**Product:** a folding tripod stand that holds a lawn sprinkler above the plants

**Who and why**
- Home gardeners whose beds have grown taller than a ground sprinkler can water.
- They carry the stand from spot to spot, set it up with wet hands and hang it in a shed.

**Goals and targets**
- Outlet height in use, hose connected: from 480 mm or lower to at least 740 mm.
- Folded length: 460 mm at most. Mass without a sprinkler: 1.4 kg at most.
- The top must stand upright on sloping or uneven ground.
- No tools for setting up. No thumb or finger push above 40 N.
- Stands unaided at full height with an ordinary 250 g sprinkler, whose jet pushes sideways with 7.5 N. Stronger sprinklers may be pegged down.
- Bears 100 N pressed down anywhere on its top, wet or dry.

**Water**
- Sprinkler: male 1/2-14 NPT thread, 21.34 mm across.
- Hose: male 3/4-11.5 NH end, 26.99 mm across. It must connect without twisting the hose.
- 5.5 bar without leaks.
- No passage under 12.7 mm, apart from whatever keeps grit out of the sprinkler.

**Environment**
- Five summers of sun, water and mud without rusting or seizing.

**Business**
- 50,000 a year.
- Factory cost: 15 dollars at most.
- The maker moulds plastics and works aluminium and brass. It has no punch tooling for profiles, so every opening in a profile is cut singly.

## Design

**What the garden asks of the stand**

The 100 N on the top sizes the legs and braces. Pressed at the hub's edge with the legs out, it puts about 40 N on the worst foot. With the legs in, that foot takes about 50 N, or under 60 N along its leg.

**1. Three tubes per leg**

A two-tube leg that folds to 460 mm reaches only about 690 mm. Three tubes slide 248 + 286 = 534 mm. At 30.5° from upright this lifts the top from 363 to 823 mm. A steeper 25° would gain height, but shrink the foot circle's radius at full height from 492 to about 415 mm, and the stand tips sooner.

The tubes are extruded 6063-T6 with 1 mm walls, about 0.5 kg in all. Steel of 0.6 mm would weigh 0.9 kg and bring the stand to about 1.5 kg. The six-sided section stops the tubes turning in each other. The worst stress is at the upper tube's lock window: 40 N × sin 30.5° × 616 mm = 12.5 N·m, on about 300 mm³, gives 42 MPa.

**2. Spread held by braces, not by the hinges**

A stop at each hinge would have to resist 40 N × 452 mm = 18 N·m. At 12 mm from the pivot that is 1,500 N on a plastic edge. A brace acts 198 mm from the pivot and carries about 90 N.

All three braces run to one collar, so the legs open together. The collar slides 79 mm on the central water tube. At full spread it sits on a bought grip ring, which needs no groove in the tube. On folding, the legs stop against noses on the collar.

**3. The water tube is also the guide**

A flexible hose to the top would still need a central rod for the collar. One rigid riser does both jobs. It is 6061-T4 aluminium, 20 mm across with a 2 mm wall, which leaves 1.2 mm under the seal at its turned-down top. It bends 45° at a radius of 50 mm, so the inlet leaves between two legs.

The inlet is low as a result. With the legs fully in, the middle of its mouth is 23 mm above the ground. The user lets the legs out by 40 to 70 mm before fitting a hose.

**4. One knob clamps the collar**

An M6 screw drives a saddle-shaped shoe against the riser. At 2 N·m it pushes with 2 / (0.2 × 0.006) = 1,670 N, so the collar has about 4.6 mm of wall outside the trapped nut, which bears on it. Half that torque is enough: 830 N on two faces at a friction of 0.15 holds 250 N, while the braces pull the collar down with about 63 N.

**5. Cam locks on the legs**

Uneven ground needs each leg to stop at any length. Spring buttons at 25 mm steps would need about 20 holes per leg, each cut singly. Twist locks need a full grip from a wet hand. I choose a flip lever.

Its cam lifts 1.9 mm and pushes an acetal cap and a rubber pad against the inner tube. Once the tube's play is taken up, the pad is squeezed about 1.1 mm. I estimate 390 N of pressure, and a grip along the leg of 320 N dry and 165 N wet. The cam passes its highest point by 10° or more, so the pad keeps the lever shut.

The lever runs on straight for 18 mm beyond its curve, which puts the middle of its ribs 35 mm from the pin. With the ribs on the curve, at 22 mm, the tightest locks would need 52 N. On the folded stand the levers still pass the riser and the hose nut by about 10 mm.

The cost aim rules out an adjusting screw, and makes the lever, pad, cap and pin the same in all six locks. The price is that nothing takes up tolerance or tired rubber.

**6. Brass only at the threads**

An all-brass hub would be heavy and dear. The hub is glass-filled nylon, moulded round a 47 mm brass socket that takes the sprinkler and the riser. An O-ring seals radially on the riser, so the riser can be backed off by up to a third of a turn to point the bend between two legs.

At the other end a brass nut swivels between a bead and a flange on the riser, and the hose stays untwisted. A bought filter washer seals there and catches grit.

**7. Making at 50,000 a year**

- **Leg tubes:** extruded, sawn, drilled and anodised. Windows are milled, one in each upper and middle tube.
- **Braces:** an open extruded channel, sawn, notched, rounded, drilled and anodised.
- **Riser:** threaded, bent, faced and anodised. The bead and the flange are formed later, the flange once the nut is on, so their anodising crazes.
- **Hub, collar, lock bodies, levers, knob, shoe:** moulded in PA6-GF30, with draft and cored thick places. The knob is moulded over its screw.
- **Liners and tube guides:** moulded in plain PA6, and the pad caps in acetal. The liner's key is staked hot.
- **Socket and hose nut:** turned from hollow brass bar. The nut is nickel plated and gets a moulded PP grip.
- **Feet and pads:** compression-moulded EPDM.
- **Bought:** screws, nuts, washers, spacers, pins, rivets, O-ring, grip ring, filter washer and pegs. The steel ones are stainless.

**8. Order of assembly**

1. Raise the riser's bead, slide on the hose nut with its grip, form the flange and press in the filter washer.
2. Fit the grip ring. Load the collar with the knob's nut and the shoe, and slide it on from the top.
3. Seat the greased O-ring in the socket. Screw the riser home with thread locker and back it off to align the bend.
4. Press the upper lock body on the upper tube, insert the liner and stake its key.
5. Lay the middle tube in a nest with its two guide halves and slide the upper tube over them. Add pad, cap, lever and pin, then the lower lock body and its liner.
6. Repeat with the lower tube, and push on the foot.
7. Rivet the braces to the collar. Bolt the legs into the hub, each turning on a spacer that the screw clamps.
8. Rivet the braces to the upper lock bodies, and screw the knob into the collar.
9. Test with water, work the locks, drain, fold and pack with three pegs.

**9. Check against the brief**

- **Lowest height with hose, 480 mm:** met, about 422 mm with the legs out by 70 mm.
- **Full height, 740 mm:** met, 822 mm at the outlet.
- **Folded length, 460 mm:** met, about 415 mm.
- **Mass, 1.4 kg:** met, about 1.1 kg from the pieces' volumes, and 1.2 kg with the pegs.
- **Uneven ground:** met; each leg stops anywhere in its 534 mm.
- **No tools:** met for setting up. The sprinkler is first screwed in with a spanner.
- **Push of 40 N:** to be measured. I estimate 21 N at the lever's tip and 24 N at its ribs as a rule. At the end of the tolerances it is 27 N at the tip and 52 N × 21.6 mm / 35.1 mm = 32 N at the ribs. A thumb that pushes square to the ribs has an arm of only 28.9 mm, and needs 39 N. If the locks measure above 40 N, the lever's tail must grow. The knob is within the limit: 1 N·m / 34.5 mm = 29 N each from thumb and finger.
- **Jet of 7.5 N:** missed. With a 250 g sprinkler the stand weighs about 13 N, and 13 N × 246 mm / 868 mm gives under 4 N. Holding 7.5 N would take about 2.7 kg in all, which the mass limit forbids. An ordinary sprinkler therefore needs the legs pegged or the braces weighted. The peg on the lifting side has to hold (7.5 N × 868 mm − 13 N × 246 mm) / 738 mm = 4.5 N. For this each foot has a 7 mm eye, and three hooked pegs of 5 mm stainless wire come with the stand, at some cost and about 0.1 kg. That is still not standing unaided, so the buyer has to be asked whether pegs will do for this sprinkler too.
- **100 N on the top:** to be tested. At the upper tube's window, 42 MPa tripled for the notch is 126 MPa, under the 170 MPa or so at which 6063-T6 yields. The loosest lock, wet and with aged rubber, should hold about 85 N against under 60 N.
- **5.5 bar:** to be tested.
- **Passage of 12.7 mm:** met, 15 mm at the narrowest.
- **Hose and sprinkler threads:** met, cut to their standards. The hose nut swivels.
- **Five summers:** to be tested. The brass hose nut turns on wet aluminium with crazed anodising, which can corrode and seize it, so a plastic bush or a coating between them has to be worked out first.
- **Cost:** not costed; pieces, pegs and assembly have to be priced against the 15 dollars before release. The common lock pieces, the missing adjusters and the short brass socket serve it.

One more weak spot: the soles lean 16.5° to level ground, so on paving the stand rests on their inner edges. To lie flat they must be tilted 30.5° on the foot instead of 14°, and the folded length worked out again.

The pegs lie loose in the box, and the model doesn't have them.

design.py (build123d, millimetres) builds the pieces and their assembly, and ends with product, the parts list, where each made piece names the folder of its shop programs. Its other words: bodies: what moves as one, the first standing still; joins: how the copies of a body hold; joints: a tree, each at 0 in the pose drawn; stops: copies that meet at the end of a range; loops: pins that close a linkage; order: each copy with the way it comes from, and how far; show: about six seconds of the product at work; carries: the load of its use; yearly: how many are made in a year; spec: the ratings, loads, sizes and flows of such a product. Part 1 of 2:

FILE: design.py
"""Folding tripod stand for a lawn sprinkler: three telescoping legs, braced to a collar on the water riser."""
from math import acos, atan2, cos, degrees, hypot, radians, sin, sqrt, tan

from build123d import *


WALL, DRAFT, PLAY = 2.5, 0.6, 0.2  # of mouldings; the play is a side, where pieces slide

# Stance. In a leg's frame x points outward and z up the leg, from the pivot.
AZIMUTHS, SPREAD = (210, 330, 90), 30.5
FOLDED = 0.8  # the legs meet the collar's noses
PIVOT_R, PIVOT_Z = 40, 330.1
PIVOT_D, PIVOT_L, PIVOT_HEAD_D, PIVOT_HEAD_H = 5, 40, 11.5, 3.1  # M5 truss head screw
SPACER_D, SPACER_L, PIVOT_BORE, PIVOT_WASHER_T = 8, 25, 5.3, 1  # the screw clamps the fork on a spacer, and the leg turns on this

# Leg tubes: stage 0 is the upper one
LEG_W, LEG_BACK, LEG_KNEE, LEG_BEVEL, LEG_CORNER = 24, 11.5, 4, 30, 1.5
FACE_R, FACE_X, FLUTE_W, FLUTE_DEPTH = 16.5, -4.5, 1.3, 0.3  # the curved outer face, its centre, and a line along each of its edges
TUBE_WALL, STEP = 1, 2  # each stage lies one step inside the last
TUBE_TOPS, MITRE = (8, -8, -10), 20
SHIM_L, SHIM_DOWN, SHIM_EDGE, PIP_D, KEY_D, LINER_L = 20, 12, 3, 4, 8, 33
SEAT_GRIP, SEAT_RIB_W, SEAT_LEAD, SEAT_LEAD_ANGLE = 0.04, 1.6, 2.5, 8  # ribs that centre a lock body on its tube
KEY_BORE, KEY_HEAD_D, KEY_HEAD_T = 4.4, 11, 1  # the liner's key is a hollow rivet, staked hot through tube and lock body

# Flip locks
LOCK_TOP, LOCK_L, FLANGE, FLANGE_H, LIP_H, SEAM_X, CROWN = -275, 40, 4, 4, 4, 1.5, 0.15
EAR = [(-6.6, -11.7), (0.5, -6.2), (4, -2.7), (3.9, 1.8), (1.1, 4)]  # corners, from the lever's pin
LEVER_W, CAM_W, PRESS_ANGLE = 28, 19, 20
PIN_D, PIN_SEAT, PIN_OUT, PIN_RECESS_D, PIN_RECESS = 3, 2.97, 11, 5.2, 0.8
CAM_R, CAM_THROW, PAST_CENTRE, SWING = 3.7, 2.6, 10, 85  # lifts 1.9
CAP_L, CAP_W, CAP_T, CAP_RIM, CAP_CORNER, GUIDE_OUT = 18, 8, 2, 0.8, 2, 7.8  # the cam slides on this cap, between two guides
GATE_POCKET_W = 4  # in the cap's flared side: the gate's vestige stays under the face that is guided
PAD_L, PAD_W, PAD_T, PAD_CORNER, PAD_HOLLOW_R = 16, 6, 4.3, 1, 13.5  # 80 Shore A: squeezed 1.1 for 400 N when shut, 0.5 clear when open
PAD_BITE = 0.8  # the free pad is drawn so far into the tube, and by the rest of its squeeze into its cap
PADDLE_R, PADDLE_AT = 23, (-17.6, 2.5)  # the lever's back, and its centre from the pin
HEEL_ANGLE, NOTCH_ANGLE, TIP_ANGLE, TIP_CORNER = 6, -25, -88, 3
LEVER_TAIL, GRIP_RIBS, GRIP_RIB_FROM, GRIP_RIB_STEP, GRIP_RIB_L = 18, 5, 8, 1.7, 21  # the ribs are on a straight tail, 35 from the pin, to keep the push under 40 N
BUMP_AT, BUMP_R = (-13.2, -15.8), 1  # stops the shut lever on the body

# Feet
FOOT_D, FOOT_L, SOLE_D, SOLE_TILT, SOLE_OUT, SOLE_EDGE = 22, 22, 29, 14, 1.5, 2
FOOT_FLARE = [(0, 0), (0.35, 0.08), (0.7, 0.42), (1, 1)]  # share of the length, share of the flare
FOOT_SOCKET, FOOT_GRIP, FOOT_PIP_UP, DRAIN_D = 17, 0.5, 8, 2.5  # the rubber is stretched over the tube by the grip, a side
EYE_D, EYE_W, EYE_T, EYE_AT, EYE_UP = 7, 14, 4, 20, 1  # takes a 5 mm peg, upright though the sole leans

# Braces
BRACE_L, BRACE_W, BRACE_H, BRACE_WALL, BRACE_NOTCH, NOTCH_R = 151, 16, 7, 1.2, 7, 2.2
BRACE_GROOVES, GROOVE_PITCH, GROOVE_W, GROOVE_DEPTH = 3, 3.6, 0.8, 0.25
RIVET_D, RIVET_HEAD_D, LUG_X, LUG_UP, LUG_T, GUSSET_L = 3, 6, -15.5, 4, 3, 13
BLEND = [(-12, 10), (-19.5, 6.8)]  # the upper lock body's bevels run on into the gussets

# Hub, from the height of the pivots
HUB_R, RIM_Z, FLAT_R, FLAT_LEAN = 51, 8.5, 39.5, 12
DOME, DOME_GROOVES = [(47, 14.8), (36, 22.3), (23, 28.5)], [(32, 24.4), (41, 19.2)]  # radius, height
CEILING = [(49.9, RIM_Z), (46.3, 12.7), (34.5, 20), (21, 26.3), (18.3, 30.5)]
BROW_R, BROW_ANGLE, BROW_APEX_R, BROW_W, BROW_H = 22, 25, 18, 1.6, 0.8
BOSS_R, HUB_TOP, TOP_RINGS = 20, 33, (16, 18)
FORK_Z, FORK_IN, FORK_OUT, FORK_ROOT, FORK_STEP, FORK_END = -7, 12.6, 15.3, 23, 31, 48
SLEEVE_D, SLEEVE_BORE, SLEEVE_Z, PANEL_R, PANEL_W = 25, 21.6, -19.5, 25, 23

# Socket
SOCKET_D, SOCKET_L, SOCKET_TOP, SOCKET_WEB, SOCKET_SEAT, WEB_BORE = 27, 47, 32, 1.5, 20, 15
NECK_D, NECK_L, NECK_ROOT = 22.5, 10, 0.8  # carries the riser's thread down into the hub's sleeve
NPT_PITCH_D, NPT_H, NPT_PITCH, NPT_TAPER = 19.77, 1.36, 25.4 / 14, 1 / 16  # 1/2-14 NPT at its mouth, to ASME B1.20.1 (1.29 to 1.45 high)
NPT_L, NPT_MOUTH_D, NPT_RELIEF_D = 16, 22, 20.4  # a sprinkler head goes in 8.1 by hand and 13.6 with a spanner
SEAL_BORE, SEAL_CORD = 18, 1.5  # O-ring round the riser's spigot
GLAND_D, GLAND_W, GLAND_LAND, GLAND_BORE = 20.8, 2.15, 1.5, 18.6  # squeezes it 20% and is 70% full
ANCHOR_W, ANCHOR_DEPTH, ANCHOR_Z = 3, 1, 25

# Riser and hose inlet
RISER_D, RISER_DROP, BEND_R, BEND_ANGLE, RISER_TAIL = 20, 228.5, 50, 45, 63  # the inlet is low: the legs are let out by 40 to 70 to take a hose
RISER_WALL, RISER_PITCH, RISER_THREAD, FLARE_D, FLARE_T = 2, 1, 27, 24.2, 1.5
SPIGOT_D, SPIGOT_L, SPIGOT_LEAD, LEAD_ANGLE = 18.4, 7, 0.8, 30
RING_T, RING_D, RING_LUG, RING_GAP, RING_HOLE = 1.75, 25, 7, 1.5, 2.5  # the collar sits on this grip ring at full spread
BEAD_H, BEAD_R, NUT_FLOAT = 1.1, 2, 0.3  # a bead keeps the hose nut from sliding up the riser
HOSE_D, HOSE_CORE, HOSE_PITCH, HOSE_L = 27.35, 24.6, 25.4 / 11.5, 13  # female 3/4-11.5 NH to ASME B1.20.7, for a hose end of 26.99
NUT_D, NUT_BACK, GRIP_D, GRIP_EDGE, GRIP_BEVEL = 31, 3.6, 38, 0.8, 1.8
NUT_SHOULDER, NUT_ROOM_D, WASHER_D, WASHER_T, WASHER_TAB = 2, 27.8, 25.4, 3.2, 4
SCREEN_D, SCREEN_TIP_D, SCREEN_L = 16, 9, 14.5
MESH_ROWS, MESH_COLUMNS, MESH_PITCH = 7, 22, 1.4

# Collar, from the height of its rivets, and knob
COLLAR_PIVOT_R, COLLAR_TOP, COLLAR_TOP_R, COLLAR_R, NOSE_R, NOSE_T = 19, 22.5, 16, 19.5, 30, 1.6
COLLAR_WALL, COLLAR_BORE, BORE_DRAFT = 2, RISER_D + 0.3, 0.27
KNOB_Z, KNOB_D, KNOB_FACE_D, KNOB_T, KNOB_FRONT = 13.5, 34.5, 27.5, 8.5, 6
KNOB_LOBES, LOBE_R, SCALLOP_R, SCALLOP_DEPTH = 8, 3.2, 5, 1.8
STUD_D, STUD_L, KNOB_NUT_AF, KNOB_NUT_T, KNOB_NUT_R = 6, 20, 10, 5.2, 20.2  # M6 screw and nut
HOUSING_WALL, HOUSING_CORNER, SLOT_RELIEF = 4.8, 3, 1.2  # round the nut, for 2 Nm on the knob
SHOE_W, SHOE_T, SHOE_L, SHOE_HOLE, SHOE_CORNER = 12, 2.5, 4.5, 6.6, 1.5

# Sizes that follow from these
LUG_W = BRACE_W - 2 * BRACE_WALL - 2 * PLAY
SEAT_DEPTH = LOCK_L - LIP_H
FOOT_TOP = LOCK_TOP - 2 * LOCK_L
TUBE_ENDS = (LOCK_TOP - SEAT_DEPTH, LOCK_TOP - LOCK_L - SEAT_DEPTH, FOOT_TOP - FOOT_SOCKET)
TUBE_LENGTHS = [top - end for top, end in zip(TUBE_TOPS, TUBE_ENDS)]
WINDOW_Z = SEAT_DEPTH - LOCK_L / 2
STROKES = [TUBE_TOPS[s + 1] - SHIM_DOWN - SHIM_L / 2 - TUBE_ENDS[s] - LINER_L for s in (0, 1)]
SEAT_Z = SOCKET_L - SOCKET_SEAT - SOCKET_WEB  # the riser's seat in the socket
SOCKET_CORE = RISER_D - 1.08 * RISER_PITCH
GLAND_Z = SEAT_Z - GLAND_LAND - GLAND_W
RELIEF_Z = GLAND_Z - GLAND_LAND - GLAND_W
RISER_TOP = PIVOT_Z + SOCKET_TOP - SOCKET_L + SEAT_Z
PRESS = Pos(FACE_X, 0) * Rot(0, 0, PRESS_ANGLE)  # x runs through pad and lever pin
UP = (Align.CENTER, Align.CENTER, Align.MIN)


def polar(r, angle, centre=(0, 0)):
    return (centre[0] + r * cos(radians(angle)), centre[1] + r * sin(radians(angle)))


def linkage(spread):
    """Height of the collar's rivets, and the braces' slope, at that spread of the legs."""
    lug = (Pos(PIVOT_R, 0, PIVOT_Z) * Rot(0, -spread, 0) * Pos(LUG_X, 0, LOCK_TOP + LUG_UP)).position
    slope = acos((lug.X - COLLAR_PIVOT_R) / BRACE_L)
    return lug.Z + BRACE_L * sin(slope), degrees(slope)


COLLAR_Z, BRACE_SLOPE = linkage(SPREAD)
BEAD_AT = RISER_D / 2 + BEAD_H - BEAD_R  # the centre of its curve, from the axis
BEAD_BACK = NUT_BACK + NUT_FLOAT + sqrt(BEAD_R**2 - (RISER_D / 2 + PLAY - BEAD_AT)**2)


def pin_reach(stage):
    return FACE_R - (stage + 1) * STEP + PIN_OUT


def shut_angle(stage):
    """The turn of a lever at which its bump lies on the lock body."""
    arm, pin, body = hypot(*BUMP_AT), pin_reach(stage), FACE_R - stage * STEP + WALL + BUMP_R
    return degrees(acos((arm**2 + pin**2 - body**2) / (2 * arm * pin)) - atan2(-BUMP_AT[1], -BUMP_AT[0]))


HEEL = polar(PADDLE_R, HEEL_ANGLE, PADDLE_AT)
SHUT = [shut_angle(s) for s in (0, 1)]
OPEN = [SWING - shut for shut in SHUT]
CAM_REACH = [CAM_R + CAM_THROW * cos(radians(PAST_CENTRE - shut)) for shut in SHUT]


def section(inset, corner=LEG_CORNER, crown=0):
    """The six-sided leg profile, that far inside the upper tube's; with a crown its sides fall away from the mould's seam."""
    half, back, r = LEG_W / 2 - inset, LEG_BACK - inset, FACE_R - inset
    side, knee = half - crown, LEG_KNEE - inset * tan(radians(LEG_BEVEL / 2))
    shoulder, flat = FACE_X + sqrt(r**2 - side**2), side - (back - knee) * tan(radians(LEG_BEVEL))
    points = [(shoulder, side), *[(SEAM_X, half)] * bool(crown), (-knee, side), (-back, flat)]
    with BuildSketch(mode=Mode.PRIVATE) as profile:
        with BuildLine():
            Polyline(*points, *[(x, -y) for x, y in reversed(points)])
            ThreePointArc((shoulder, -side), (FACE_X + r, 0), (shoulder, side))
        make_face()
        fillet([v for v in profile.vertices() if abs(v.X - SEAM_X) > 0.01], corner)
    return profile.sketch


def turned(points):
    """A closed profile of (radius, z), revolved about z."""
    with BuildPart(mode=Mode.PRIVATE) as ring:
        with BuildSketch(Plane.XZ):
            Polygon(*points, align=None)
        revolve(axis=Axis.Z)
    return ring.part


def drafted(sketch, z, height, angle=DRAFT):
    """The sketch at z, raised by height, with sides that lean in by the angle."""
    with BuildPart(mode=Mode.PRIVATE) as prism:
        with BuildSketch(Plane.XY.offset(z)):
            add(sketch)
        extrude(amount=height)
        draft(prism.faces().sort_by(Axis.Z)[1:-1], Plane.XY.offset(z), angle)
    return prism.part


def dome(lift=0, floor=RIM_Z):
    with BuildPart(mode=Mode.PRIVATE) as cap:
        with BuildSketch(Plane.XZ):
            with BuildLine():
                crown = [(r, z + lift) for r, z in DOME]
                Polyline(crown[2], (0, crown[2][1]), (0, floor), (HUB_R, floor), (HUB_R, RIM_Z + 1.5 + lift), crown[0])
                ThreePointArc(*crown)
            make_face()
        revolve(axis=Axis.Z)
    return cap.part


def flats(inset):
    """What lies beyond the hub's three leaning flats."""
    with BuildPart(mode=Mode.PRIVATE) as beyond:
        with PolarLocations(FLAT_R - inset, 3, 30), Locations(Pos(0, 0, RIM_Z) * Rot(0, -FLAT_LEAN, 0)):
            Box(20, 2 * HUB_R, 60, align=(Align.MIN, Align.CENTER, Align.CENTER))
    return beyond.part


def brows(inset):
    """Three upright prisms under the arches between the legs."""
    with BuildPart(mode=Mode.PRIVATE) as prisms:
        with BuildSketch(mode=Mode.PRIVATE) as vee:
            apex = (BROW_R + inset, 0)
            Polygon(apex, polar(45, BROW_ANGLE - 90, apex), polar(45, 90 - BROW_ANGLE, apex), align=None)
            fillet(vee.vertices().sort_by(Axis.X)[0], BROW_APEX_R - inset)
        with BuildSketch(Plane.XY.offset(RIM_Z)):
            with PolarLocations(0, 3, 30):
                add(vee.sketch)
        extrude(amount=HUB_TOP)
    return prisms.part


def forks(drilled):
    """The hexagonal wall under the dome, with two cheeks for each leg."""
    height, root, thin = DOME[2][1] - FORK_Z, FORK_ROOT - 1.5, FORK_OUT - 0.6
    with BuildSketch() as cheek:
        Polygon((root, FORK_IN), (FORK_END, FORK_IN), (FORK_END, FORK_OUT), (FORK_STEP + 1, FORK_OUT), (FORK_STEP - 1, thin), (root, thin), align=None)
    with BuildSketch() as panel:
        with PolarLocations(PANEL_R - 1, 1, 60):
            Rectangle(2, PANEL_W)
    with BuildPart() as fork:
        add(drafted(cheek.sketch, FORK_Z, height, -DRAFT))
        fillet(fork.edges().group_by(Axis.Z)[0].sort_by(Axis.X)[-1], 3)
        if drilled:
            with Locations(Pos(PIVOT_R, 0) * Rot(90, 0, 0)):
                Cylinder(PIVOT_BORE / 2, 3 * FORK_OUT, mode=Mode.SUBTRACT)
        mirror(about=Plane.XZ)
        add(drafted(panel.sketch, FORK_Z, height, -DRAFT))
    with BuildSketch() as outside:
        Polygon(*[polar(hypot(FORK_ROOT, thin), a + side * degrees(atan2(thin, FORK_ROOT))) for a in sorted(AZIMUTHS) for side in (-1, 1)], align=None)
    inside = offset(outside.sketch, -2.2, kind=Kind.INTERSECTION, mode=Mode.PRIVATE)
    with BuildPart() as walls:
        add(drafted(outside.sketch, FORK_Z, height, -DRAFT))
        add(drafted(inside, FORK_Z, height), mode=Mode.SUBTRACT)
        with PolarLocations(0, 3, AZIMUTHS[0]):
            add(fork.part)
        add(dome(-1.2, FORK_Z), mode=Mode.INTERSECT)
        add(flats(1), mode=Mode.SUBTRACT)
    return walls.part


def make_hub(drilled=True):
    bottom, boss, webs = SOCKET_TOP - SOCKET_L, SOCKET_D / 2 + WALL, forks(drilled)
    shoulder = bottom + NECK_L - WALL
    rib = drafted(Rectangle(7, 1.5), RIM_Z, HUB_TOP, -DRAFT)
    with BuildPart() as hub:
        add(dome())
        for r, z in DOME_GROOVES:
            add(turned([(r - 0.5, z + 1), (r - 0.4, z - 0.4), (r + 2, z - 0.4), (r + 2, z + 1)]), mode=Mode.SUBTRACT)
        add(dome(BROW_H) & brows(0))
        add(brows(BROW_W) - dome(-0.6), mode=Mode.SUBTRACT)
        add(turned([(0, DOME[2][1] - 1), (DOME[2][0] + 0.5, DOME[2][1] - 1), (BOSS_R, HUB_TOP), (0, HUB_TOP)]))
        add(flats(0), mode=Mode.SUBTRACT)
        with BuildPart(mode=Mode.PRIVATE) as room:  # cored from below
            with BuildSketch(Plane.XZ):
                with BuildLine():
                    Polyline(*CEILING[3:], (0, CEILING[-1][1]), (0, RIM_Z), *CEILING[:2])
                    ThreePointArc(*CEILING[1:4])
                make_face()
            revolve(axis=Axis.Z)
            add(flats(WALL), mode=Mode.SUBTRACT)
            with PolarLocations(FORK_ROOT - 4.5, 3, AZIMUTHS[0]):  # ribs from the socket's boss to the forks
                add(rib, mode=Mode.SUBTRACT)
        add(room.part, mode=Mode.SUBTRACT)
        add(webs)
        add(Rot(0, 0, AZIMUTHS[2]) * turned([(0, SLEEVE_Z), (SLEEVE_D / 2 - 0.1, SLEEVE_Z), (SLEEVE_D / 2 + 0.1, shoulder), (boss - 0.3, shoulder), (boss + 0.2, HUB_TOP - 1), (0, HUB_TOP - 1)]))
        with Locations((0, 0, bottom)):
            add(socket_blank(), mode=Mode.SUBTRACT)
        add(turned([(0, SOCKET_TOP), (SOCKET_D / 2, SOCKET_TOP), (SOCKET_D / 2 + 0.1, HUB_TOP - 0.6), (SOCKET_D / 2 + 0.7, HUB_TOP), (0, HUB_TOP)]), mode=Mode.SUBTRACT)
        add(turned([(0, SLEEVE_Z), (SLEEVE_BORE / 2 + 0.15, SLEEVE_Z), (SLEEVE_BORE / 2, bottom), (0, bottom)]), mode=Mode.SUBTRACT)
        with Locations((0, 0, HUB_TOP)):  # rings on the top face
            for r in TOP_RINGS:
                Torus(r, 0.35, mode=Mode.SUBTRACT)
    return hub.part


def socket_blank():
    """The socket's outside: a neck, then a knurled barrel with a groove that anchors it in the hub."""
    r, low, high = SOCKET_D / 2, ANCHOR_Z - ANCHOR_W / 2, ANCHOR_Z + ANCHOR_W / 2
    return turned([(0, 0), (NECK_D / 2, 0), (NECK_D / 2, NECK_L - NECK_ROOT), (NECK_D / 2 + NECK_ROOT, NECK_L), (r, NECK_L),
                   (r, low), (r - ANCHOR_DEPTH, low), (r - ANCHOR_DEPTH, high), (r, high), (r, SOCKET_L), (0, SOCKET_L)])


def make_socket():
    port, sink = SOCKET_L - NPT_L, (NPT_MOUTH_D - WEB_BORE) / 2
    bores = [  # diameter, from, to
        (WEB_BORE, 0, SOCKET_L), (RISER_D, 0, RELIEF_Z), (RISER_D + PLAY, RELIEF_Z, RELIEF_Z + GLAND_W),
        (GLAND_BORE, 0, SEAT_Z), (GLAND_D, GLAND_Z, GLAND_Z + GLAND_W), (NPT_RELIEF_D, SOCKET_L - SOCKET_SEAT, port)]
    with BuildPart() as socket:
        add(socket_blank())
        for d, low, high in bores:
            with Locations((0, 0, low)):
                Cylinder(d / 2, high - low, align=UP, mode=Mode.SUBTRACT)
        with Locations((0, 0, port)):  # the taper thread is cut to its full form, and drawn as its pitch cone
            Cone((NPT_PITCH_D - NPT_L * NPT_TAPER) / 2, NPT_PITCH_D / 2, NPT_L, align=UP, mode=Mode.SUBTRACT)
        with Locations((0, 0, SOCKET_L - sink)):
            Cone(WEB_BORE / 2, NPT_MOUTH_D / 2, sink, align=UP, mode=Mode.SUBTRACT)
        chamfer(socket.edges().filter_by(GeomType.CIRCLE).group_by(Axis.Z)[0].sort_by(SortBy.RADIUS)[0], 0.2)
    return socket.part


def inlet(tail=RISER_TAIL):
    """The riser's lower end, z pointing out of it."""
    return Pos(0, -BEND_R, -RISER_DROP) * Rot(-BEND_ANGLE, 0, 0) * Pos(0, BEND_R, -tail) * Rot(180, 0, 0)


def make_riser(tail=RISER_TAIL, formed=True):
    r, bore = RISER_D / 2, RISER_D / 2 - RISER_WALL
    with BuildPart() as riser:
        with BuildLine():
            drop = Line((0, 0, 0), (0, 0, -RISER_DROP))
            TangentArc(drop @ 1, inlet(0).position, tangent=(0, 0, -1))
            Line(inlet(0).position, inlet(tail).position)
        with BuildSketch():
            Circle(r)
            Circle(bore, mode=Mode.SUBTRACT)
        sweep()
        if formed:  # an end former raises the bead and, once the hose nut is on, the flange
            with Locations(inlet() * Pos(0, 0, -BEAD_BACK)):
                Torus(BEAD_AT, BEAD_R)
                Torus(BEAD_AT - RISER_WALL + 0.3, BEAD_R, mode=Mode.SUBTRACT)
                Cylinder(bore, 2 * BEAD_R, mode=Mode.SUBTRACT)
            with BuildSketch(Plane(inlet())):
                Circle(FLARE_D / 2)
                Circle(bore, mode=Mode.SUBTRACT)
            extrude(amount=-FLARE_T)
        spigot, tip = SPIGOT_D / 2, SPIGOT_D / 2 - SPIGOT_LEAD * tan(radians(LEAD_ANGLE))  # the O-ring seals on this spigot
        add(turned([(tip, 0), (spigot, -SPIGOT_LEAD), (spigot, -SPIGOT_L), (r + 1, -SPIGOT_L), (r + 1, 0)]), mode=Mode.SUBTRACT)
    return riser.part


def make_grip_ring():
    """For a plain 20 mm shaft, as fitted; it is 19 inside when free."""
    with BuildPart() as ring:
        with BuildSketch():
            Circle(RING_D / 2)
            with Locations((0, RISER_D / 2 + RING_LUG / 2 - 1)):
                RectangleRounded(RING_GAP + 4 * RING_HOLE, RING_LUG + 2, 2)
                Rectangle(RING_GAP, 2 * RING_LUG, mode=Mode.SUBTRACT)
            with Locations((0, RISER_D / 2 + RING_LUG - RING_HOLE)), GridLocations(RING_GAP + 2 * RING_HOLE, 0, 2, 1):
                Circle(RING_HOLE / 2, mode=Mode.SUBTRACT)
            Circle(RISER_D / 2, mode=Mode.SUBTRACT)
        extrude(amount=-RING_T)
    return ring.part

def make_hose_nut():
    floor, bore, r = NUT_SHOULDER - NUT_BACK, RISER_D / 2 + PLAY, NUT_D / 2
    with BuildPart() as nut:
        add(turned([(bore, -NUT_BACK), (r, -NUT_BACK), (r, HOSE_L), (HOSE_D / 2, HOSE_L), (HOSE_D / 2, WASHER_T + 0.1),
                    (NUT_ROOM_D / 2, WASHER_T + 0.1), (NUT_ROOM_D / 2, floor), (bore, floor)]))
        chamfer(nut.edges().filter_by(GeomType.CIRCLE).group_by(Axis.Z)[-1].sort_by(SortBy.RADIUS)[0], 0.4)
    return nut.part


def make_nut_grip():
    with BuildPart() as grip:
        add(turned([(NUT_D / 2, -NUT_BACK), (GRIP_D / 2 - 0.25, -NUT_BACK), (GRIP_D / 2, HOSE_L), (NUT_D / 2, HOSE_L)]))
        fillet(grip.edges().filter_by(GeomType.CIRCLE).sort_by(SortBy.RADIUS)[-1], GRIP_EDGE)
        chamfer(grip.edges().filter_by(GeomType.CIRCLE).group_by(Axis.Z)[0].sort_by(SortBy.RADIUS)[-1], GRIP_BEVEL)
    return grip.part

def screen_blank():
    """A thimble of mesh, whose brim is moulded into the washer."""
    r, tip, t, z = SCREEN_D / 2, SCREEN_TIP_D / 2, 0.4, WASHER_T / 2
    return turned([(r + 2, z), (r + 2, z + t), (r, z + t), (r, WASHER_T), (tip, SCREEN_L - 1), (0, SCREEN_L),
                   (0, SCREEN_L - t), (tip - t, SCREEN_L - 1 - t), (r - t, WASHER_T), (r - t, z)])


def make_filter_washer():
    """For 3/4 inch hose thread; three tabs lodge it behind the nut's thread."""
    with BuildPart() as washer:
        with BuildSketch():
            with PolarLocations((NUT_ROOM_D - WASHER_TAB) / 2, 3):
                Circle(WASHER_TAB / 2)
            Circle(WASHER_D / 2)
            Circle(SCREEN_D / 2, mode=Mode.SUBTRACT)
        extrude(amount=WASHER_T)
        add(screen_blank(), mode=Mode.SUBTRACT)
    return washer.part


def make_filter_screen():
    with BuildPart() as meshes:
        with BuildSketch(Plane.XZ):
            with Locations((SCREEN_D / 2 - 2, (WASHER_T + SCREEN_L - 1) / 2)), GridLocations(0, MESH_PITCH, 1, MESH_ROWS):
                Rectangle(5, 0.9)
        revolve(axis=Axis.Z, revolution_arc=10)
    with BuildPart() as screen:
        add(screen_blank())
        with PolarLocations(0, MESH_COLUMNS):
            add(meshes.part, mode=Mode.SUBTRACT)
    return screen.part


def tube_section(stage):
    with BuildSketch(mode=Mode.PRIVATE) as wall:
        add(section(stage * STEP))
        add(section(stage * STEP + TUBE_WALL, LEG_CORNER - TUBE_WALL), mode=Mode.SUBTRACT)
        if stage == 0:
            with Locations((FACE_X + sqrt(FACE_R**2 - LEG_W**2 / 4) - FLUTE_W, 0)), GridLocations(0, LEG_W, 1, 2):
                Rectangle(FLUTE_W, 2 * FLUTE_DEPTH, mode=Mode.SUBTRACT)
    return wall.sketch


def make_tube(stage):
    """A leg tube, from its lower end."""
    length = TUBE_LENGTHS[stage]
    with BuildPart() as tube:
        extrude(tube_section(stage), length + LEG_W, dir=(0, 0, 1))
        split(bisect_by=Plane(Pos(0, 0, length) * Rot(0, 0 if stage else MITRE, 0)), keep=Keep.BOTTOM)
        with Locations(Pos(0, 0, length - (SHIM_DOWN if stage else TUBE_TOPS[0])) * Rot(90, 0, 0)):  # for the shims' pips, or the pivot's spacer
            Cylinder((PIP_D if stage else SPACER_D + PLAY) / 2, LEG_W, mode=Mode.SUBTRACT)
        if stage == 2:  # for the foot's pips
            with Locations(Pos(0, 0, FOOT_PIP_UP) * Rot(90, 0, 0)):
                Cylinder(PIP_D / 2, LEG_W, mode=Mode.SUBTRACT)
        if stage < 2:  # the pad's window and the liner's key hole
            with BuildSketch(Plane(PRESS * Pos(0, 0, WINDOW_Z) * Rot(0, 90, 0))):
                RectangleRounded(CAP_L + PLAY, CAP_W + PLAY, CAP_CORNER + PLAY / 2)
            extrude(amount=FACE_R, mode=Mode.SUBTRACT)
            with BuildSketch(Plane.YZ):
                with Locations((0, WINDOW_Z)):
                    Circle(KEY_D / 2)
            extrude(amount=-LEG_BACK, mode=Mode.SUBTRACT)
    return tube.part


def sleeve(inset, length):
    """A thin lining for the gap between two tubes."""
    thick = STEP - TUBE_WALL - PLAY
    with BuildPart(mode=Mode.PRIVATE) as lining:
        with BuildSketch():
            add(section(inset, LEG_CORNER + thick))
            add(section(inset + thick), mode=Mode.SUBTRACT)
        extrude(amount=length / 2, both=True)
    return lining.part


def make_shim(stage):
    # Half a guide on the top of an inner tube, and its stop against pulling out
    half = LEG_W / 2 - stage * STEP
    with BuildPart() as shim:
        add(sleeve(stage * STEP - (STEP - TUBE_WALL - PLAY), SHIM_L))
        with Locations((stage * STEP - LEG_BACK + 0.4, SHIM_EDGE, 0)):
            Box(LEG_W, LEG_W, SHIM_L, align=(Align.MIN, Align.MIN, Align.CENTER), mode=Mode.INTERSECT)
        with BuildSketch(Plane.XZ.offset(-half - 0.3)):
            Circle((PIP_D - PLAY) / 2)
        extrude(amount=TUBE_WALL + 0.3)
    return shim.part


def make_liner(stage, staked=True):
    # Backs the inner tube against the pad; its key rivets the lock body to the outer tube
    inset, ring = stage * STEP + TUBE_WALL, (KEY_D - PLAY)**2 - KEY_BORE**2
    shank = TUBE_WALL + WALL - KEY_HEAD_T
    blank = (shank * (KEY_D**2 - KEY_BORE**2) + KEY_HEAD_T * (KEY_HEAD_D**2 - KEY_BORE**2)) / ring
    key = Pos(inset - LEG_BACK, 0) * Rot(0, -90, 0)
    with BuildPart() as liner:
        with Locations((0, 0, LINER_L / 2 - WINDOW_Z)):
            add(sleeve(inset, LINER_L))
        Box(2 * LEG_W, LEG_W - 2 * inset - 2, 2 * LINER_L, align=(Align.MAX, Align.CENTER, Align.CENTER), mode=Mode.INTERSECT)
        with Locations(key):
            if staked:
                Cylinder(KEY_D / 2, shank, align=UP)
                with Locations((0, 0, shank)):
                    Cylinder(KEY_HEAD_D / 2, KEY_HEAD_T, align=UP)
            else:
                Cylinder((KEY_D - PLAY) / 2, blank, align=UP)
            Cone(KEY_BORE / 2 - 0.05, KEY_BORE / 2 + 0.05, blank, align=UP, mode=Mode.SUBTRACT)
    return liner.part


def tube_seat(stage):
    # A lock body's bore: drafted, with six straight ribs that grip the outer tube, and a lead-in
    floor = LIP_H - LOCK_L / 2
    with BuildPart(mode=Mode.PRIVATE) as bore:
        add(drafted(section(stage * STEP - 0.02), floor, SEAT_DEPTH, -DRAFT))
        with PolarLocations(0, 3):
            Box(2 * LEG_W, SEAT_RIB_W, LOCK_L, mode=Mode.SUBTRACT)
        with BuildSketch(Plane.XY.offset(floor)):
            add(section(stage * STEP + SEAT_GRIP))
        extrude(amount=SEAT_DEPTH)
        add(drafted(section(stage * STEP + SEAT_GRIP / 2), LOCK_L / 2 - SEAT_LEAD, SEAT_LEAD, -SEAT_LEAD_ANGLE))
    return bore.part


def flared(play, height):
    # The pad's cap, or its window: one side flares along the pull of the lock body's mould
    with BuildPart(mode=Mode.PRIVATE) as wedge:
        for z in (0, height):
            flare = z * tan(radians(PRESS_ANGLE + 1))
            with BuildSketch(Plane(Pos(0, -flare / 2, z))):
                RectangleRounded(CAP_L + play + z / 20, CAP_W + play + flare, CAP_CORNER)
        loft()
    return wedge.part


def make_lock_body(stage):
    """A flip lock's body, about its middle."""
    inset, top, seat = stage * STEP, LOCK_L / 2, tube_seat(stage)
    pin = polar(pin_reach(stage), PRESS_ANGLE, (FACE_X, 0))
    with BuildPart() as body:
        with BuildSketch(Plane.XY.offset(top)):  # a flange at each end
            add(section(inset - FLANGE, 3, CROWN))
        extrude(amount=-FLANGE_H)
        chamfer(body.edges().group_by(Axis.Z)[0] + body.edges().group_by(Axis.Z)[-1], 0.4)
        mirror(about=Plane.XY)
        extrude(section(inset - WALL, 2, CROWN), top, both=True)
        with BuildPart(mode=Mode.PRIVATE) as ears:
            with BuildSketch():
                Polygon((SEAM_X, 0), *[(pin[0] + x, pin[1] + y) for x, y in EAR], (SEAM_X, LEG_W / 2 - inset + WALL), align=None)
            extrude(amount=LEVER_W / 2, both=True)
            with BuildSketch(Plane.XZ):
                lean = 12 * tan(radians(DRAFT))
                gap, out = CAM_W / 2 + PLAY, LEVER_W / 2
                Polygon((pin[0] - 18, gap - lean), (pin[0] + 6, gap + lean), (pin[0] + 6, out - 2 * lean), (pin[0] - 18, out), align=None)
                mirror(about=Plane.XZ)
            extrude(amount=LEG_W, both=True, mode=Mode.INTERSECT)
        add(ears.part)
        with BuildSketch(Plane(PRESS * Pos(pin_reach(stage), 0))):  # the cap's guides; the open lever's heel stops on the first
            heel, edge = Vector(HEEL).rotate(Axis.Z, SWING), CAP_W / 2 + PLAY
            Polygon((heel.X - 4, edge), (heel.X, edge), (heel.X, heel.Y - 0.1), (heel.X - 4, heel.Y + 1.45), align=None)
            Polygon((heel.X - 4.5, -edge - 0.3), (heel.X - 4.5, -GUIDE_OUT), (heel.X, -GUIDE_OUT), (heel.X, -edge - 2.1), align=None)
        extrude(amount=CAM_W / 2 + 1, both=True)
        if stage == 0:  # two lugs for the brace, on gussets
            r = BRACE_H / 2
            with BuildPart(mode=Mode.PRIVATE) as lugs:
                with BuildSketch(Plane.XZ.offset(LUG_W / 2)):
                    with BuildLine():
                        Polyline((LUG_X - r, top + LUG_UP), (LUG_X - r - 0.1, top), (-LEG_BACK - 2, top - GUSSET_L), (LUG_X + r + 0.1, top), (LUG_X + r, top + LUG_UP))
                        ThreePointArc((LUG_X + r, top + LUG_UP), (LUG_X, top + LUG_UP + r), (LUG_X - r, top + LUG_UP))
                    make_face()
                    with Locations((LUG_X, top + LUG_UP)):
                        Circle(RIVET_D / 2 + 0.1, mode=Mode.SUBTRACT)
                extrude(amount=-LUG_T)
                with BuildSketch(Plane.YZ):
                    Polygon((-LUG_W / 2, 0), (LUG_T - LUG_W / 2, 0), (LUG_T - LUG_W / 2, top), (LUG_T - LUG_W / 2 - 0.12, top + 8),
                            (0.12 - LUG_W / 2, top + 8), (-LUG_W / 2, top), align=None)
                extrude(amount=-LEG_W, mode=Mode.INTERSECT)
                mirror(about=Plane.XZ)
            with BuildPart(mode=Mode.PRIVATE) as blends:
                with BuildSketch():
                    Polygon(*BLEND, *[(x, LUG_W / 2 - 1) for x, _ in reversed(BLEND)], align=None)
                    mirror(about=Plane.XZ)
                extrude(amount=top)
                with BuildSketch(Plane.XZ):
                    Polygon((LUG_X - r - 0.1, top), (-LEG_BACK - 2, top - GUSSET_L), (0, top), align=None)
                extrude(amount=LEG_W, both=True, mode=Mode.INTERSECT)
            add([lugs.part, blends.part])
        add(seat, mode=Mode.SUBTRACT)
        extrude(section(inset + STEP - PLAY), top, both=True, mode=Mode.SUBTRACT)
        add(PRESS * Pos(FACE_R - inset - 0.7, 0) * Rot(0, 90, 0) * flared(PLAY, PIN_OUT - CAM_R), mode=Mode.SUBTRACT)
        with Locations(Pos(inset - LEG_BACK - WALL, 0) * Rot(0, -90, 0)):  # for the liner's key
            CounterBoreHole(KEY_D / 2, KEY_HEAD_D / 2, KEY_HEAD_T, WALL + TUBE_WALL)
        with Locations(pin):
            Cylinder((PIN_D + PLAY) / 2, LOCK_L, mode=Mode.SUBTRACT)
            with Locations((0, 0, LEVER_W / 2), (0, 0, -LEVER_W / 2)):
                Cylinder(PIN_RECESS_D / 2, 2 * PIN_RECESS, mode=Mode.SUBTRACT)
    return body.part


def on_tail(along, r):
    """A point on the lever's straight tail, which runs on from the curve of that radius."""
    return polar(along, TIP_ANGLE - 90, polar(r, TIP_ANGLE, PADDLE_AT))


def paddle(start):
    """The lever's back: curved from that angle, then straight to its tip."""
    with BuildSketch(mode=Mode.PRIVATE) as band:
        with BuildLine():
            outer = CenterArc(PADDLE_AT, PADDLE_R, TIP_ANGLE, start - TIP_ANGLE)
            inner = CenterArc(PADDLE_AT, PADDLE_R - WALL, TIP_ANGLE, start - TIP_ANGLE)
            Polyline(on_tail(0, PADDLE_R), on_tail(LEVER_TAIL, PADDLE_R), on_tail(LEVER_TAIL, PADDLE_R - WALL), on_tail(0, PADDLE_R - WALL))
            Line(outer @ 1, inner @ 1)
        make_face()
    return band.sketch


def make_lever():
    cam = polar(CAM_THROW, 180 - PAST_CENTRE)
    with BuildPart() as lever:
        with BuildSketch():
            add(paddle(HEEL_ANGLE))
            with Locations(cam):
                Circle(CAM_R)
            Polygon(HEEL, polar(CAM_R, 180 - SWING, cam), polar(CAM_R, -90, cam), polar(PADDLE_R - 1, NOTCH_ANGLE, PADDLE_AT), align=None)
            with Locations(Pos(BUMP_AT) * Rot(0, 0, -75) * Pos(1.2, 0)):
                SlotCenterToCenter(2.4, 2 * BUMP_R)
        extrude(amount=CAM_W / 2, taper=DRAFT)
        with BuildPart(mode=Mode.PRIVATE) as wing:
            extrude(paddle(NOTCH_ANGLE), LEVER_W / 2, taper=DRAFT)
            fillet(wing.edges().group_by(Axis.Z)[-1].sort_by(Axis.X)[0], TIP_CORNER)
        add(wing.part)
        with Locations(*[on_tail(GRIP_RIB_FROM + k * GRIP_RIB_STEP, PADDLE_R - 0.15) for k in range(GRIP_RIBS)]):
            Cone(0.6, 0.48, GRIP_RIB_L / 2, align=UP)
        Cylinder(PIN_SEAT / 2, CAM_W, mode=Mode.SUBTRACT)
        mirror(about=Plane.XY)
    return lever.part


def make_pad():
    """From its back, on z = 0, to a face that is hollowed to the tube."""
    with BuildPart() as pad:
        with BuildSketch():
            RectangleRounded(PAD_L, PAD_W, PAD_CORNER)
        extrude(amount=-PAD_T - 1)
        with Locations(Pos(0, 0, -PAD_T - PAD_HOLLOW_R) * Rot(0, 90, 0)):
            Cylinder(PAD_HOLLOW_R, PAD_L, mode=Mode.SUBTRACT)
    return pad.part


def make_pad_cap():
    """A shallow tray, whose rim locates the pad."""
    with BuildPart() as cap:
        add(Pos(0, 0, -CAP_RIM) * flared(0, CAP_RIM + CAP_T))
        with BuildSketch():
            RectangleRounded(PAD_L + PLAY, PAD_W + PLAY, PAD_CORNER)
        extrude(amount=-CAP_RIM, mode=Mode.SUBTRACT)
        with Locations((0, -CAP_W / 2)):
            Box(GATE_POCKET_W, CAP_W, 2 * CAP_T, align=(Align.CENTER, Align.MAX, Align.CENTER), mode=Mode.SUBTRACT)
    return cap.part


SOLE = Pos(SOLE_OUT, 0, -FOOT_L) * Rot(0, SOLE_TILT, 0)


def make_foot():
    with BuildPart() as foot:
        for share, flare in FOOT_FLARE:
            with BuildSketch(Plane(Pos(SOLE_OUT * flare, 0, -FOOT_L * share) * Rot(0, SOLE_TILT * share, 0))):
                Circle((FOOT_D + (SOLE_D - FOOT_D) * flare) / 2)
        loft()
        with BuildSketch(Plane(SOLE)):
            Circle(SOLE_D / 2)
        extrude(amount=-SOLE_EDGE - 0.5)
        fillet(foot.edges().filter_by(GeomType.CIRCLE).sort_by(Axis.Z)[0], SOLE_EDGE)
        with BuildSketch(Plane(SOLE * Pos(0, 0, EYE_UP))):  # an eye for a peg, on the outer side
            with Locations((EYE_AT / 2, 0)):
                SlotCenterToCenter(EYE_AT, EYE_W)
            with Locations((EYE_AT, 0)):
                Circle(EYE_D / 2, mode=Mode.SUBTRACT)
        extrude(amount=EYE_T)
        extrude(section(2 * STEP + FOOT_GRIP), FOOT_SOCKET, dir=(0, 0, -1), mode=Mode.SUBTRACT)
        Cylinder(DRAIN_D / 2, 3 * FOOT_L, mode=Mode.SUBTRACT)  # lets water out of the leg
        for turn in (90, -90):  # two pips snap into the tube's holes
            with Locations(Pos(0, 0, FOOT_PIP_UP - FOOT_SOCKET) * Rot(turn, 0, 0) * Pos(0, 0, LEG_W / 2 - 2 * STEP - TUBE_WALL - FOOT_GRIP)):
                Cylinder(PIP_D / 2, TUBE_WALL + FOOT_GRIP, align=UP)
    return foot.part


def brace_section():
    with BuildSketch(mode=Mode.PRIVATE) as channel:
        RectangleRounded(BRACE_W, BRACE_H, 0.4)
        with Locations((0, -BRACE_WALL)):
            RectangleRounded(BRACE_W - 2 * BRACE_WALL, BRACE_H, 0.4, mode=Mode.SUBTRACT)
        with Locations((0, BRACE_H / 2)), GridLocations(GROOVE_PITCH, 0, BRACE_GROOVES, 1):
            Rectangle(GROOVE_W, 2 * GROOVE_DEPTH, mode=Mode.SUBTRACT)
    return channel.sketch


def make_brace():
    with BuildPart() as brace:
        with BuildSketch(Plane.YZ):
            add(brace_section())
        extrude(amount=(BRACE_L + BRACE_H) / 2, both=True)
        with BuildSketch(Plane.XZ):
            SlotCenterToCenter(BRACE_L, BRACE_H)
            with GridLocations(BRACE_L, 0, 2, 1):
                Circle(RIVET_D / 2 + 0.05, mode=Mode.SUBTRACT)
        extrude(amount=BRACE_W, both=True, mode=Mode.INTERSECT)
        with BuildSketch():
            with GridLocations(BRACE_L, 0, 2, 1):
                RectangleRounded(2 * BRACE_NOTCH, BRACE_W - 2 * BRACE_WALL, NOTCH_R)
        extrude(amount=BRACE_H, mode=Mode.SUBTRACT)
    return brace.part


SKIRT_Z = BRACE_H / 2 + 2 * PLAY
NOSE_Z = BRACE_H / 2 / cos(radians(BRACE_SLOPE)) - (NOSE_R - COLLAR_PIVOT_R) * tan(radians(BRACE_SLOPE)) + 3 * PLAY
NOSE_ROOT = NOSE_R - (SKIRT_Z - NOSE_Z) / tan(radians(BRACE_SLOPE))


def make_collar(drilled=True):
    """The knob is on -y. Each lug has a nose, which covers the brace's end and stops the folded leg."""
    bore, r, height = COLLAR_BORE / 2, BRACE_H / 2, COLLAR_TOP - SKIRT_Z
    side = drafted(Pos(NOSE_R / 2, (LUG_W - LUG_T) / 2) * Rectangle(NOSE_R, LUG_T - 0.2), -r, COLLAR_TOP + r, -DRAFT)
    front = KNOB_NUT_R + HOUSING_WALL
    housing = drafted(Pos(0, -(front + bore) / 2) * RectangleRounded(KNOB_NUT_AF + 2 * HOUSING_WALL, front - bore, HOUSING_CORNER), SKIRT_Z, height)
    backing = extrude(Pos(0, -LUG_W / 2) * Polygon((0, 0), *[polar(NOSE_R, a) for a in AZIMUTHS[:2]], align=None), COLLAR_TOP)
    with BuildSketch() as seat:  # its loaded corners are relieved
        with Locations((0, -KNOB_NUT_R)):
            Rectangle(KNOB_NUT_AF + PLAY, KNOB_NUT_T + PLAY, align=(Align.CENTER, Align.MIN))
        with Locations((0, SLOT_RELIEF - KNOB_NUT_R)):
            SlotOverall(KNOB_NUT_AF + SLOT_RELIEF, 2 * SLOT_RELIEF)
    slot = drafted(seat.sketch, KNOB_Z - 6, height, -DRAFT)
    deep = RISER_D / 2 + SHOE_T + PLAY
    pocket = drafted(Pos(0, -deep / 2) * RectangleRounded(SHOE_W + 2 * PLAY, deep, SHOE_CORNER), KNOB_Z - SHOE_W / 2 - PLAY, height, -DRAFT)
    with BuildPart() as nose:
        with BuildSketch(Plane.XZ):
            Polygon((15.5, SKIRT_Z), (NOSE_ROOT, SKIRT_Z), (NOSE_R, NOSE_Z), (NOSE_R, NOSE_Z + NOSE_T), (15.5, SKIRT_Z + 3), align=None)
        extrude(amount=BRACE_W / 2, both=True)
    with BuildPart() as ears:  # they run on inside the skirt as ribs
        with BuildSketch(Plane.XZ):
            Polygon((9.5, COLLAR_TOP - 1.5), (9.5, -r), (COLLAR_PIVOT_R, -r), (COLLAR_PIVOT_R + r, 0), (COLLAR_PIVOT_R + r + 0.1, SKIRT_Z),
                    (COLLAR_R - 2.1, SKIRT_Z + 2), (COLLAR_TOP_R - 1.6, COLLAR_TOP - 1.5), align=None)
            with Locations((COLLAR_PIVOT_R, 0)):
                Circle(r)
                if drilled:
                    Circle((RIVET_D + PLAY) / 2, mode=Mode.SUBTRACT)
        extrude(amount=-LUG_W)
        add(side, mode=Mode.INTERSECT)
        mirror(about=Plane.XZ)
    with BuildPart() as collar:
        with Locations((0, 0, SKIRT_Z)):
            Cone(COLLAR_R, COLLAR_TOP_R, height, align=UP)
        fillet(collar.edges().sort_by(Axis.Z)[-1], 1.2)
        with PolarLocations(0, 3, AZIMUTHS[0]):
            add(nose.part)
        add(housing)  # for the knob's nut and the shoe
        with BuildPart(mode=Mode.SUBTRACT):  # cored from below
            with Locations((0, 0, SKIRT_Z)):
                Cone(COLLAR_R - COLLAR_WALL, COLLAR_TOP_R - COLLAR_WALL + 0.4, height - WALL, align=UP)
            add(backing, mode=Mode.SUBTRACT)
        with Locations((0, 0, -r)):
            Cone(bore + WALL, bore + WALL + 0.3, COLLAR_TOP + r - 1, align=UP)
        with PolarLocations(0, 3, AZIMUTHS[0]):
            add(ears.part)
        add([slot, pocket], mode=Mode.SUBTRACT)
        with Locations(Pos(0, 0, KNOB_Z) * Rot(90, 0, 0)):
            Cone(SHOE_HOLE / 2 - 0.1, SHOE_HOLE / 2 + 0.2, 25, align=UP, mode=Mode.SUBTRACT)
        with Locations((0, 0, -r)):
            Cone(bore + BORE_DRAFT, bore, COLLAR_TOP + r, align=UP, mode=Mode.SUBTRACT)
    return collar.part


def make_shoe():
    # A saddle that spreads the knob's push on the riser; its spigot keeps it in the collar
    with BuildPart() as shoe:
        with BuildSketch(Plane.XY.offset(SHOE_T - SHOE_L)):
            Rectangle(SHOE_W, SHOE_W)
        extrude(amount=-SHOE_T - 2.3, taper=DRAFT)
        fillet(shoe.edges().group_by(Axis.Z)[-1].filter_by(Axis.Y), SHOE_CORNER)
        with BuildSketch():
            Circle((SHOE_HOLE - PLAY) / 2)
        extrude(amount=SHOE_T - SHOE_L)
        with Locations(Pos(0, 0, -SHOE_L - RISER_D / 2) * Rot(90, 0, 0)):
            Cylinder(RISER_D / 2, SHOE_W, mode=Mode.SUBTRACT)
    return shoe.part

def lobes(inset):
    with BuildSketch(mode=Mode.PRIVATE) as star:
        Circle(KNOB_D / 2 - inset)
        with PolarLocations(KNOB_D / 2 + SCALLOP_R - SCALLOP_DEPTH, KNOB_LOBES):
            Circle(SCALLOP_R + inset, mode=Mode.SUBTRACT)
        fillet(star.vertices(), LOBE_R - inset)
    return star.sketch


def make_knob():
    """Moulded over a hexagon screw, whose head bears on z = 0."""
    front = KNOB_FRONT
    with BuildPart() as knob:
        add(drafted(lobes(0), front - KNOB_T, KNOB_T - 0.6, 1))
        fillet(knob.edges().group_by(Axis.Z)[-1], 0.8)
        with Locations((0, 0, front - 1)):
            Cone(KNOB_FACE_D / 2 + 0.2, KNOB_FACE_D / 2 - 0.3, 1, align=UP)
        add(drafted(lobes(2), front - KNOB_T, KNOB_T - WALL, 1), mode=Mode.SUBTRACT)  # cored from behind
        add(turned([(0, -8), (5.3, -8), (5.5, -3.5), (7.6, -3.5), (7.8, front - 1), (0, front - 1)]))
        add(make_knob_screw(), mode=Mode.SUBTRACT)
    return knob.part


def hexagon(across, height):
    with BuildPart(mode=Mode.PRIVATE) as prism:
        with BuildSketch():
            RegularPolygon(across / 2, 6, major_radius=False)
        extrude(amount=height)
    return prism.part


def make_knob_screw():
    with BuildPart() as screw:
        add(hexagon(KNOB_NUT_AF, 4))
        with Locations((0, 0, -STUD_L)):
            Cylinder(STUD_D / 2, STUD_L, align=UP)
    return screw.part


def make_knob_nut():
    with BuildPart() as nut:
        add(hexagon(KNOB_NUT_AF, KNOB_NUT_T))
        Hole(STUD_D / 2)
    return nut.part


def make_pivot_screw():
    with BuildPart() as screw:
        with BuildSketch(Plane.XZ):
            with BuildLine():
                crest, rim = (0, PIVOT_HEAD_H), (PIVOT_HEAD_D / 2, 0.6)
                Polyline(crest, (0, -PIVOT_L), (PIVOT_D / 2, -PIVOT_L), (PIVOT_D / 2, 0), (rim[0], 0), rim)
                TangentArc(crest, rim, tangent=(1, 0))
            make_face()
        revolve(axis=Axis.Z)
        for turn in (0, 90):  # the cross recess
            with BuildSketch(Plane.XZ.rotated((0, 0, turn))):
                Polygon((-3, 3.2), (-0.8, 0.3), (0.8, 0.3), (3, 3.2), align=None)
            extrude(amount=0.55, both=True, mode=Mode.SUBTRACT)
    return screw.part

def make_pivot_nut():
    with BuildPart() as nut:
        add(hexagon(8, 4.7))
        Cylinder(3.7, 6.2, align=UP)
        Hole(PIVOT_D / 2)
    return nut.part


def make_ring(d, length):
    """The pivot's spacer or washer."""
    with BuildPart() as ring:
        Cylinder(d / 2, length, align=UP)
        Hole(PIVOT_BORE / 2)
    return ring.part


def make_pin():
    # The three ridges on its middle third, 3.2 across, bite into the lever and are left off
    with BuildPart() as pin:
        Cylinder(PIN_D / 2, LEVER_W, align=UP)
        chamfer(pin.edges().filter_by(GeomType.CIRCLE), 0.2)
    return pin.part


def make_rivet():
    """Semi-tubular, as set: the head on z = 0, the tail rolled over."""
    r, end = RIVET_D / 2, -BRACE_W
    with BuildPart() as rivet:
        add(turned([(0, 1), (RIVET_HEAD_D / 2, 1), (RIVET_HEAD_D / 2, 0), (r, 0), (r, end), (2.4, end), (2.4, end - 0.8), (1, end - 0.8), (1, end + 1.5), (0, end + 2)]))
        rims = rivet.edges().filter_by(GeomType.CIRCLE).group_by(Axis.Z)
        fillet(rims[0] + rims[-1], 0.6)
    return rivet.part


def make_o_ring():
    with BuildPart() as ring:
        Torus((SEAL_BORE + SEAL_CORD) / 2, SEAL_CORD / 2)
    return ring.part


# Places
HUB = Pos(0, 0, PIVOT_Z)
SOCKET = HUB * Pos(0, 0, SOCKET_TOP - SOCKET_L)
INLET = Pos(0, 0, RISER_TOP) * inlet()
COLLAR = Pos(0, 0, COLLAR_Z)
KNOB = COLLAR * Pos(0, 0, KNOB_Z) * Rot(90, 0, 0)
STUD = KNOB * Pos(0, 0, RISER_D / 2 + SHOE_L + STUD_L)
LEGS = [Rot(0, 0, a) * Pos(PIVOT_R, 0, PIVOT_Z) * Rot(0, -SPREAD, 0) for a in AZIMUTHS]
BRACES = [Rot(0, 0, a) * Pos(COLLAR_PIVOT_R, 0, COLLAR_Z) * Rot(0, BRACE_SLOPE, 0) for a in AZIMUTHS]
BOLTS = [Rot(0, 0, a) * Pos(PIVOT_R, 0, PIVOT_Z) * Rot(turn, 0, 0) for a, turn in zip(AZIMUTHS, (-90, 90, 90))]  # the front heads face forward
LOCKS = [[leg * Pos(0, 0, LOCK_TOP - (s + 0.5) * LOCK_L) for leg in LEGS] for s in (0, 1)]
LEVERS = [lock * PRESS * Pos(pin_reach(s), 0) * Rot(0, 0, SHUT[s]) for s in (0, 1) for lock in LOCKS[s]]
CAPS = [lock * PRESS * Pos(pin_reach(s) - CAM_REACH[s] - CAP_T, 0) * Rot(0, 90, 0) for s in (0, 1) for lock in LOCKS[s]]
PADS = [lock * PRESS * Pos(pin_reach(s) - PIN_OUT + PAD_T - PAD_BITE, 0) * Rot(0, 90, 0) for s in (0, 1) for lock in LOCKS[s]]
SHIMS = {s: [leg * Pos(0, 0, TUBE_TOPS[s] - SHIM_DOWN) * Rot(turn, 0, 0) for leg in LEGS for turn in (0, 180)] for s in (1, 2)}
RIVETS = [brace * Pos(x, -BRACE_W / 2, 0) * Rot(90, 0, 0) for brace in BRACES for x in (0, BRACE_L)]
CHEEK = FORK_OUT + 0.1

if __name__ == "__main__":
    tubes, shims = [make_tube(s) for s in (0, 1, 2)], {s: make_shim(s) for s in (1, 2)}
    bodies, liners = [make_lock_body(s) for s in (0, 1)], [make_liner(s) for s in (0, 1)]
    lever, pad, cap, pin, foot, brace, rivet = make_lever(), make_pad(), make_pad_cap(), make_pin(), make_foot(), make_brace(), make_rivet()
    screw, nut, spacer, washer = make_pivot_screw(), make_pivot_nut(), make_ring(SPACER_D, SPACER_L), make_ring(2 * PIVOT_D, PIVOT_WASHER_T)
    assembly = Compound(children=[
        HUB * make_hub(),  # Hub-1
        SOCKET * make_socket(),  # Socket-1
        SOCKET * Pos(0, 0, GLAND_Z + GLAND_W / 2) * make_o_ring(),  # O-ring-1
        Pos(0, 0, RISER_TOP) * make_riser(),  # Riser-1
        COLLAR * Pos(0, 0, -BRACE_H / 2) * make_grip_ring(),  # Grip ring-1
        INLET * make_hose_nut(),  # Hose nut-1
        INLET * make_nut_grip(),  # Nut grip-1
        INLET * make_filter_washer(),  # Filter washer-1
        INLET * make_filter_screen(),  # Filter screen-1
        COLLAR * make_collar(),  # Collar-1
        KNOB * Pos(0, 0, RISER_D / 2 + SHOE_L) * make_shoe(),  # Shoe-1
        KNOB * Pos(0, 0, KNOB_NUT_R - KNOB_NUT_T) * Rot(0, 0, 90) * make_knob_nut(),  # Knob nut-1
        STUD * make_knob_screw(),  # Knob screw-1
        STUD * make_knob(),  # Knob-1
        *[leg * Pos(0, 0, TUBE_ENDS[0]) * tubes[0] for leg in LEGS],  # Upper tube
        *[leg * Pos(0, 0, TUBE_ENDS[1]) * tubes[1] for leg in LEGS],  # Middle tube
        *[leg * Pos(0, 0, TUBE_ENDS[2]) * tubes[2] for leg in LEGS],  # Lower tube
        *[place * shims[1] for place in SHIMS[1]],  # Middle shim
        *[place * shims[2] for place in SHIMS[2]],  # Lower shim
        *[lock * bodies[0] for lock in LOCKS[0]],  # Upper lock body
        *[lock * bodies[1] for lock in LOCKS[1]],  # Lower lock body
        *[lock * liners[0] for lock in LOCKS[0]],  # Upper liner
        *[lock * liners[1] for lock in LOCKS[1]],  # Lower liner
        *[place * pad for place in PADS],  # Pad
        *[place * cap for place in CAPS],  # Pad cap
        *[place * lever for place in LEVERS],  # Lever
        *[place * Pos(0, 0, -LEVER_W / 2) * pin for place in LEVERS],  # Lever pin
        *[leg * Pos(0, 0, FOOT_TOP) * foot for leg in LEGS],  # Foot
        *[place * Pos(BRACE_L / 2, 0, 0) * brace for place in BRACES],  # Brace
        *[place * rivet for place in RIVETS],  # Rivet
        *[bolt * Pos(0, 0, CHEEK) * screw for bolt in BOLTS],  # Pivot screw
        *[bolt * Pos(0, 0, -SPACER_L / 2) * spacer for bolt in BOLTS],  # Pivot spacer
        *[bolt * Rot(180, 0, 0) * Pos(0, 0, CHEEK) * washer for bolt in BOLTS],  # Pivot washer
        *[bolt * Rot(180, 0, 0) * Pos(0, 0, CHEEK + PIVOT_WASHER_T) * nut for bolt in BOLTS],  # Pivot nut
    ])

GREEN, BLACK = "#6fc283 anodised aluminium", "black plastic"
MADE = {
    "Hub": ("PA6-GF30", BLACK), "Socket": ("brass C360", "brass"), "Riser": ("aluminium 6061-T4", GREEN),
    "Hose nut": ("brass C360", "nickel"), "Nut grip": ("PP", BLACK),
    "Collar": ("PA6-GF30", BLACK), "Shoe": ("PA6-GF30", BLACK), "Knob": ("PA6-GF30", BLACK),
    "Upper tube": ("aluminium 6063-T6", GREEN), "Middle tube": ("aluminium 6063-T6", GREEN), "Lower tube": ("aluminium 6063-T6", GREEN),
    "Middle shim": ("PA6", BLACK), "Lower shim": ("PA6", BLACK), "Upper liner": ("PA6", BLACK), "Lower liner": ("PA6", BLACK),
    "Upper lock body": ("PA6-GF30", BLACK), "Lower lock body": ("PA6-GF30", BLACK), "Lever": ("PA6-GF30", BLACK),
    "Pad": ("rubber EPDM", "black rubber"), "Pad cap": ("acetal (POM)", BLACK), "Foot": ("rubber EPDM", "black rubber"), "Brace": ("aluminium 6063-T6", GREEN),
}
PIECES = {name: {"folder": name.lower().replace(" ", "_"), "material": material, "finish": finish} for name, (material, finish) in MADE.items()}
PIECES["Riser"] |= {"set": True, "threads": [{"male": True, "d": RISER_D, "pitch": RISER_PITCH, "from": [0, 0, -SPIGOT_L], "to": [0, 0, -RISER_THREAD]}]}
PIECES["Upper liner"]["set"] = PIECES["Lower liner"]["set"] = True
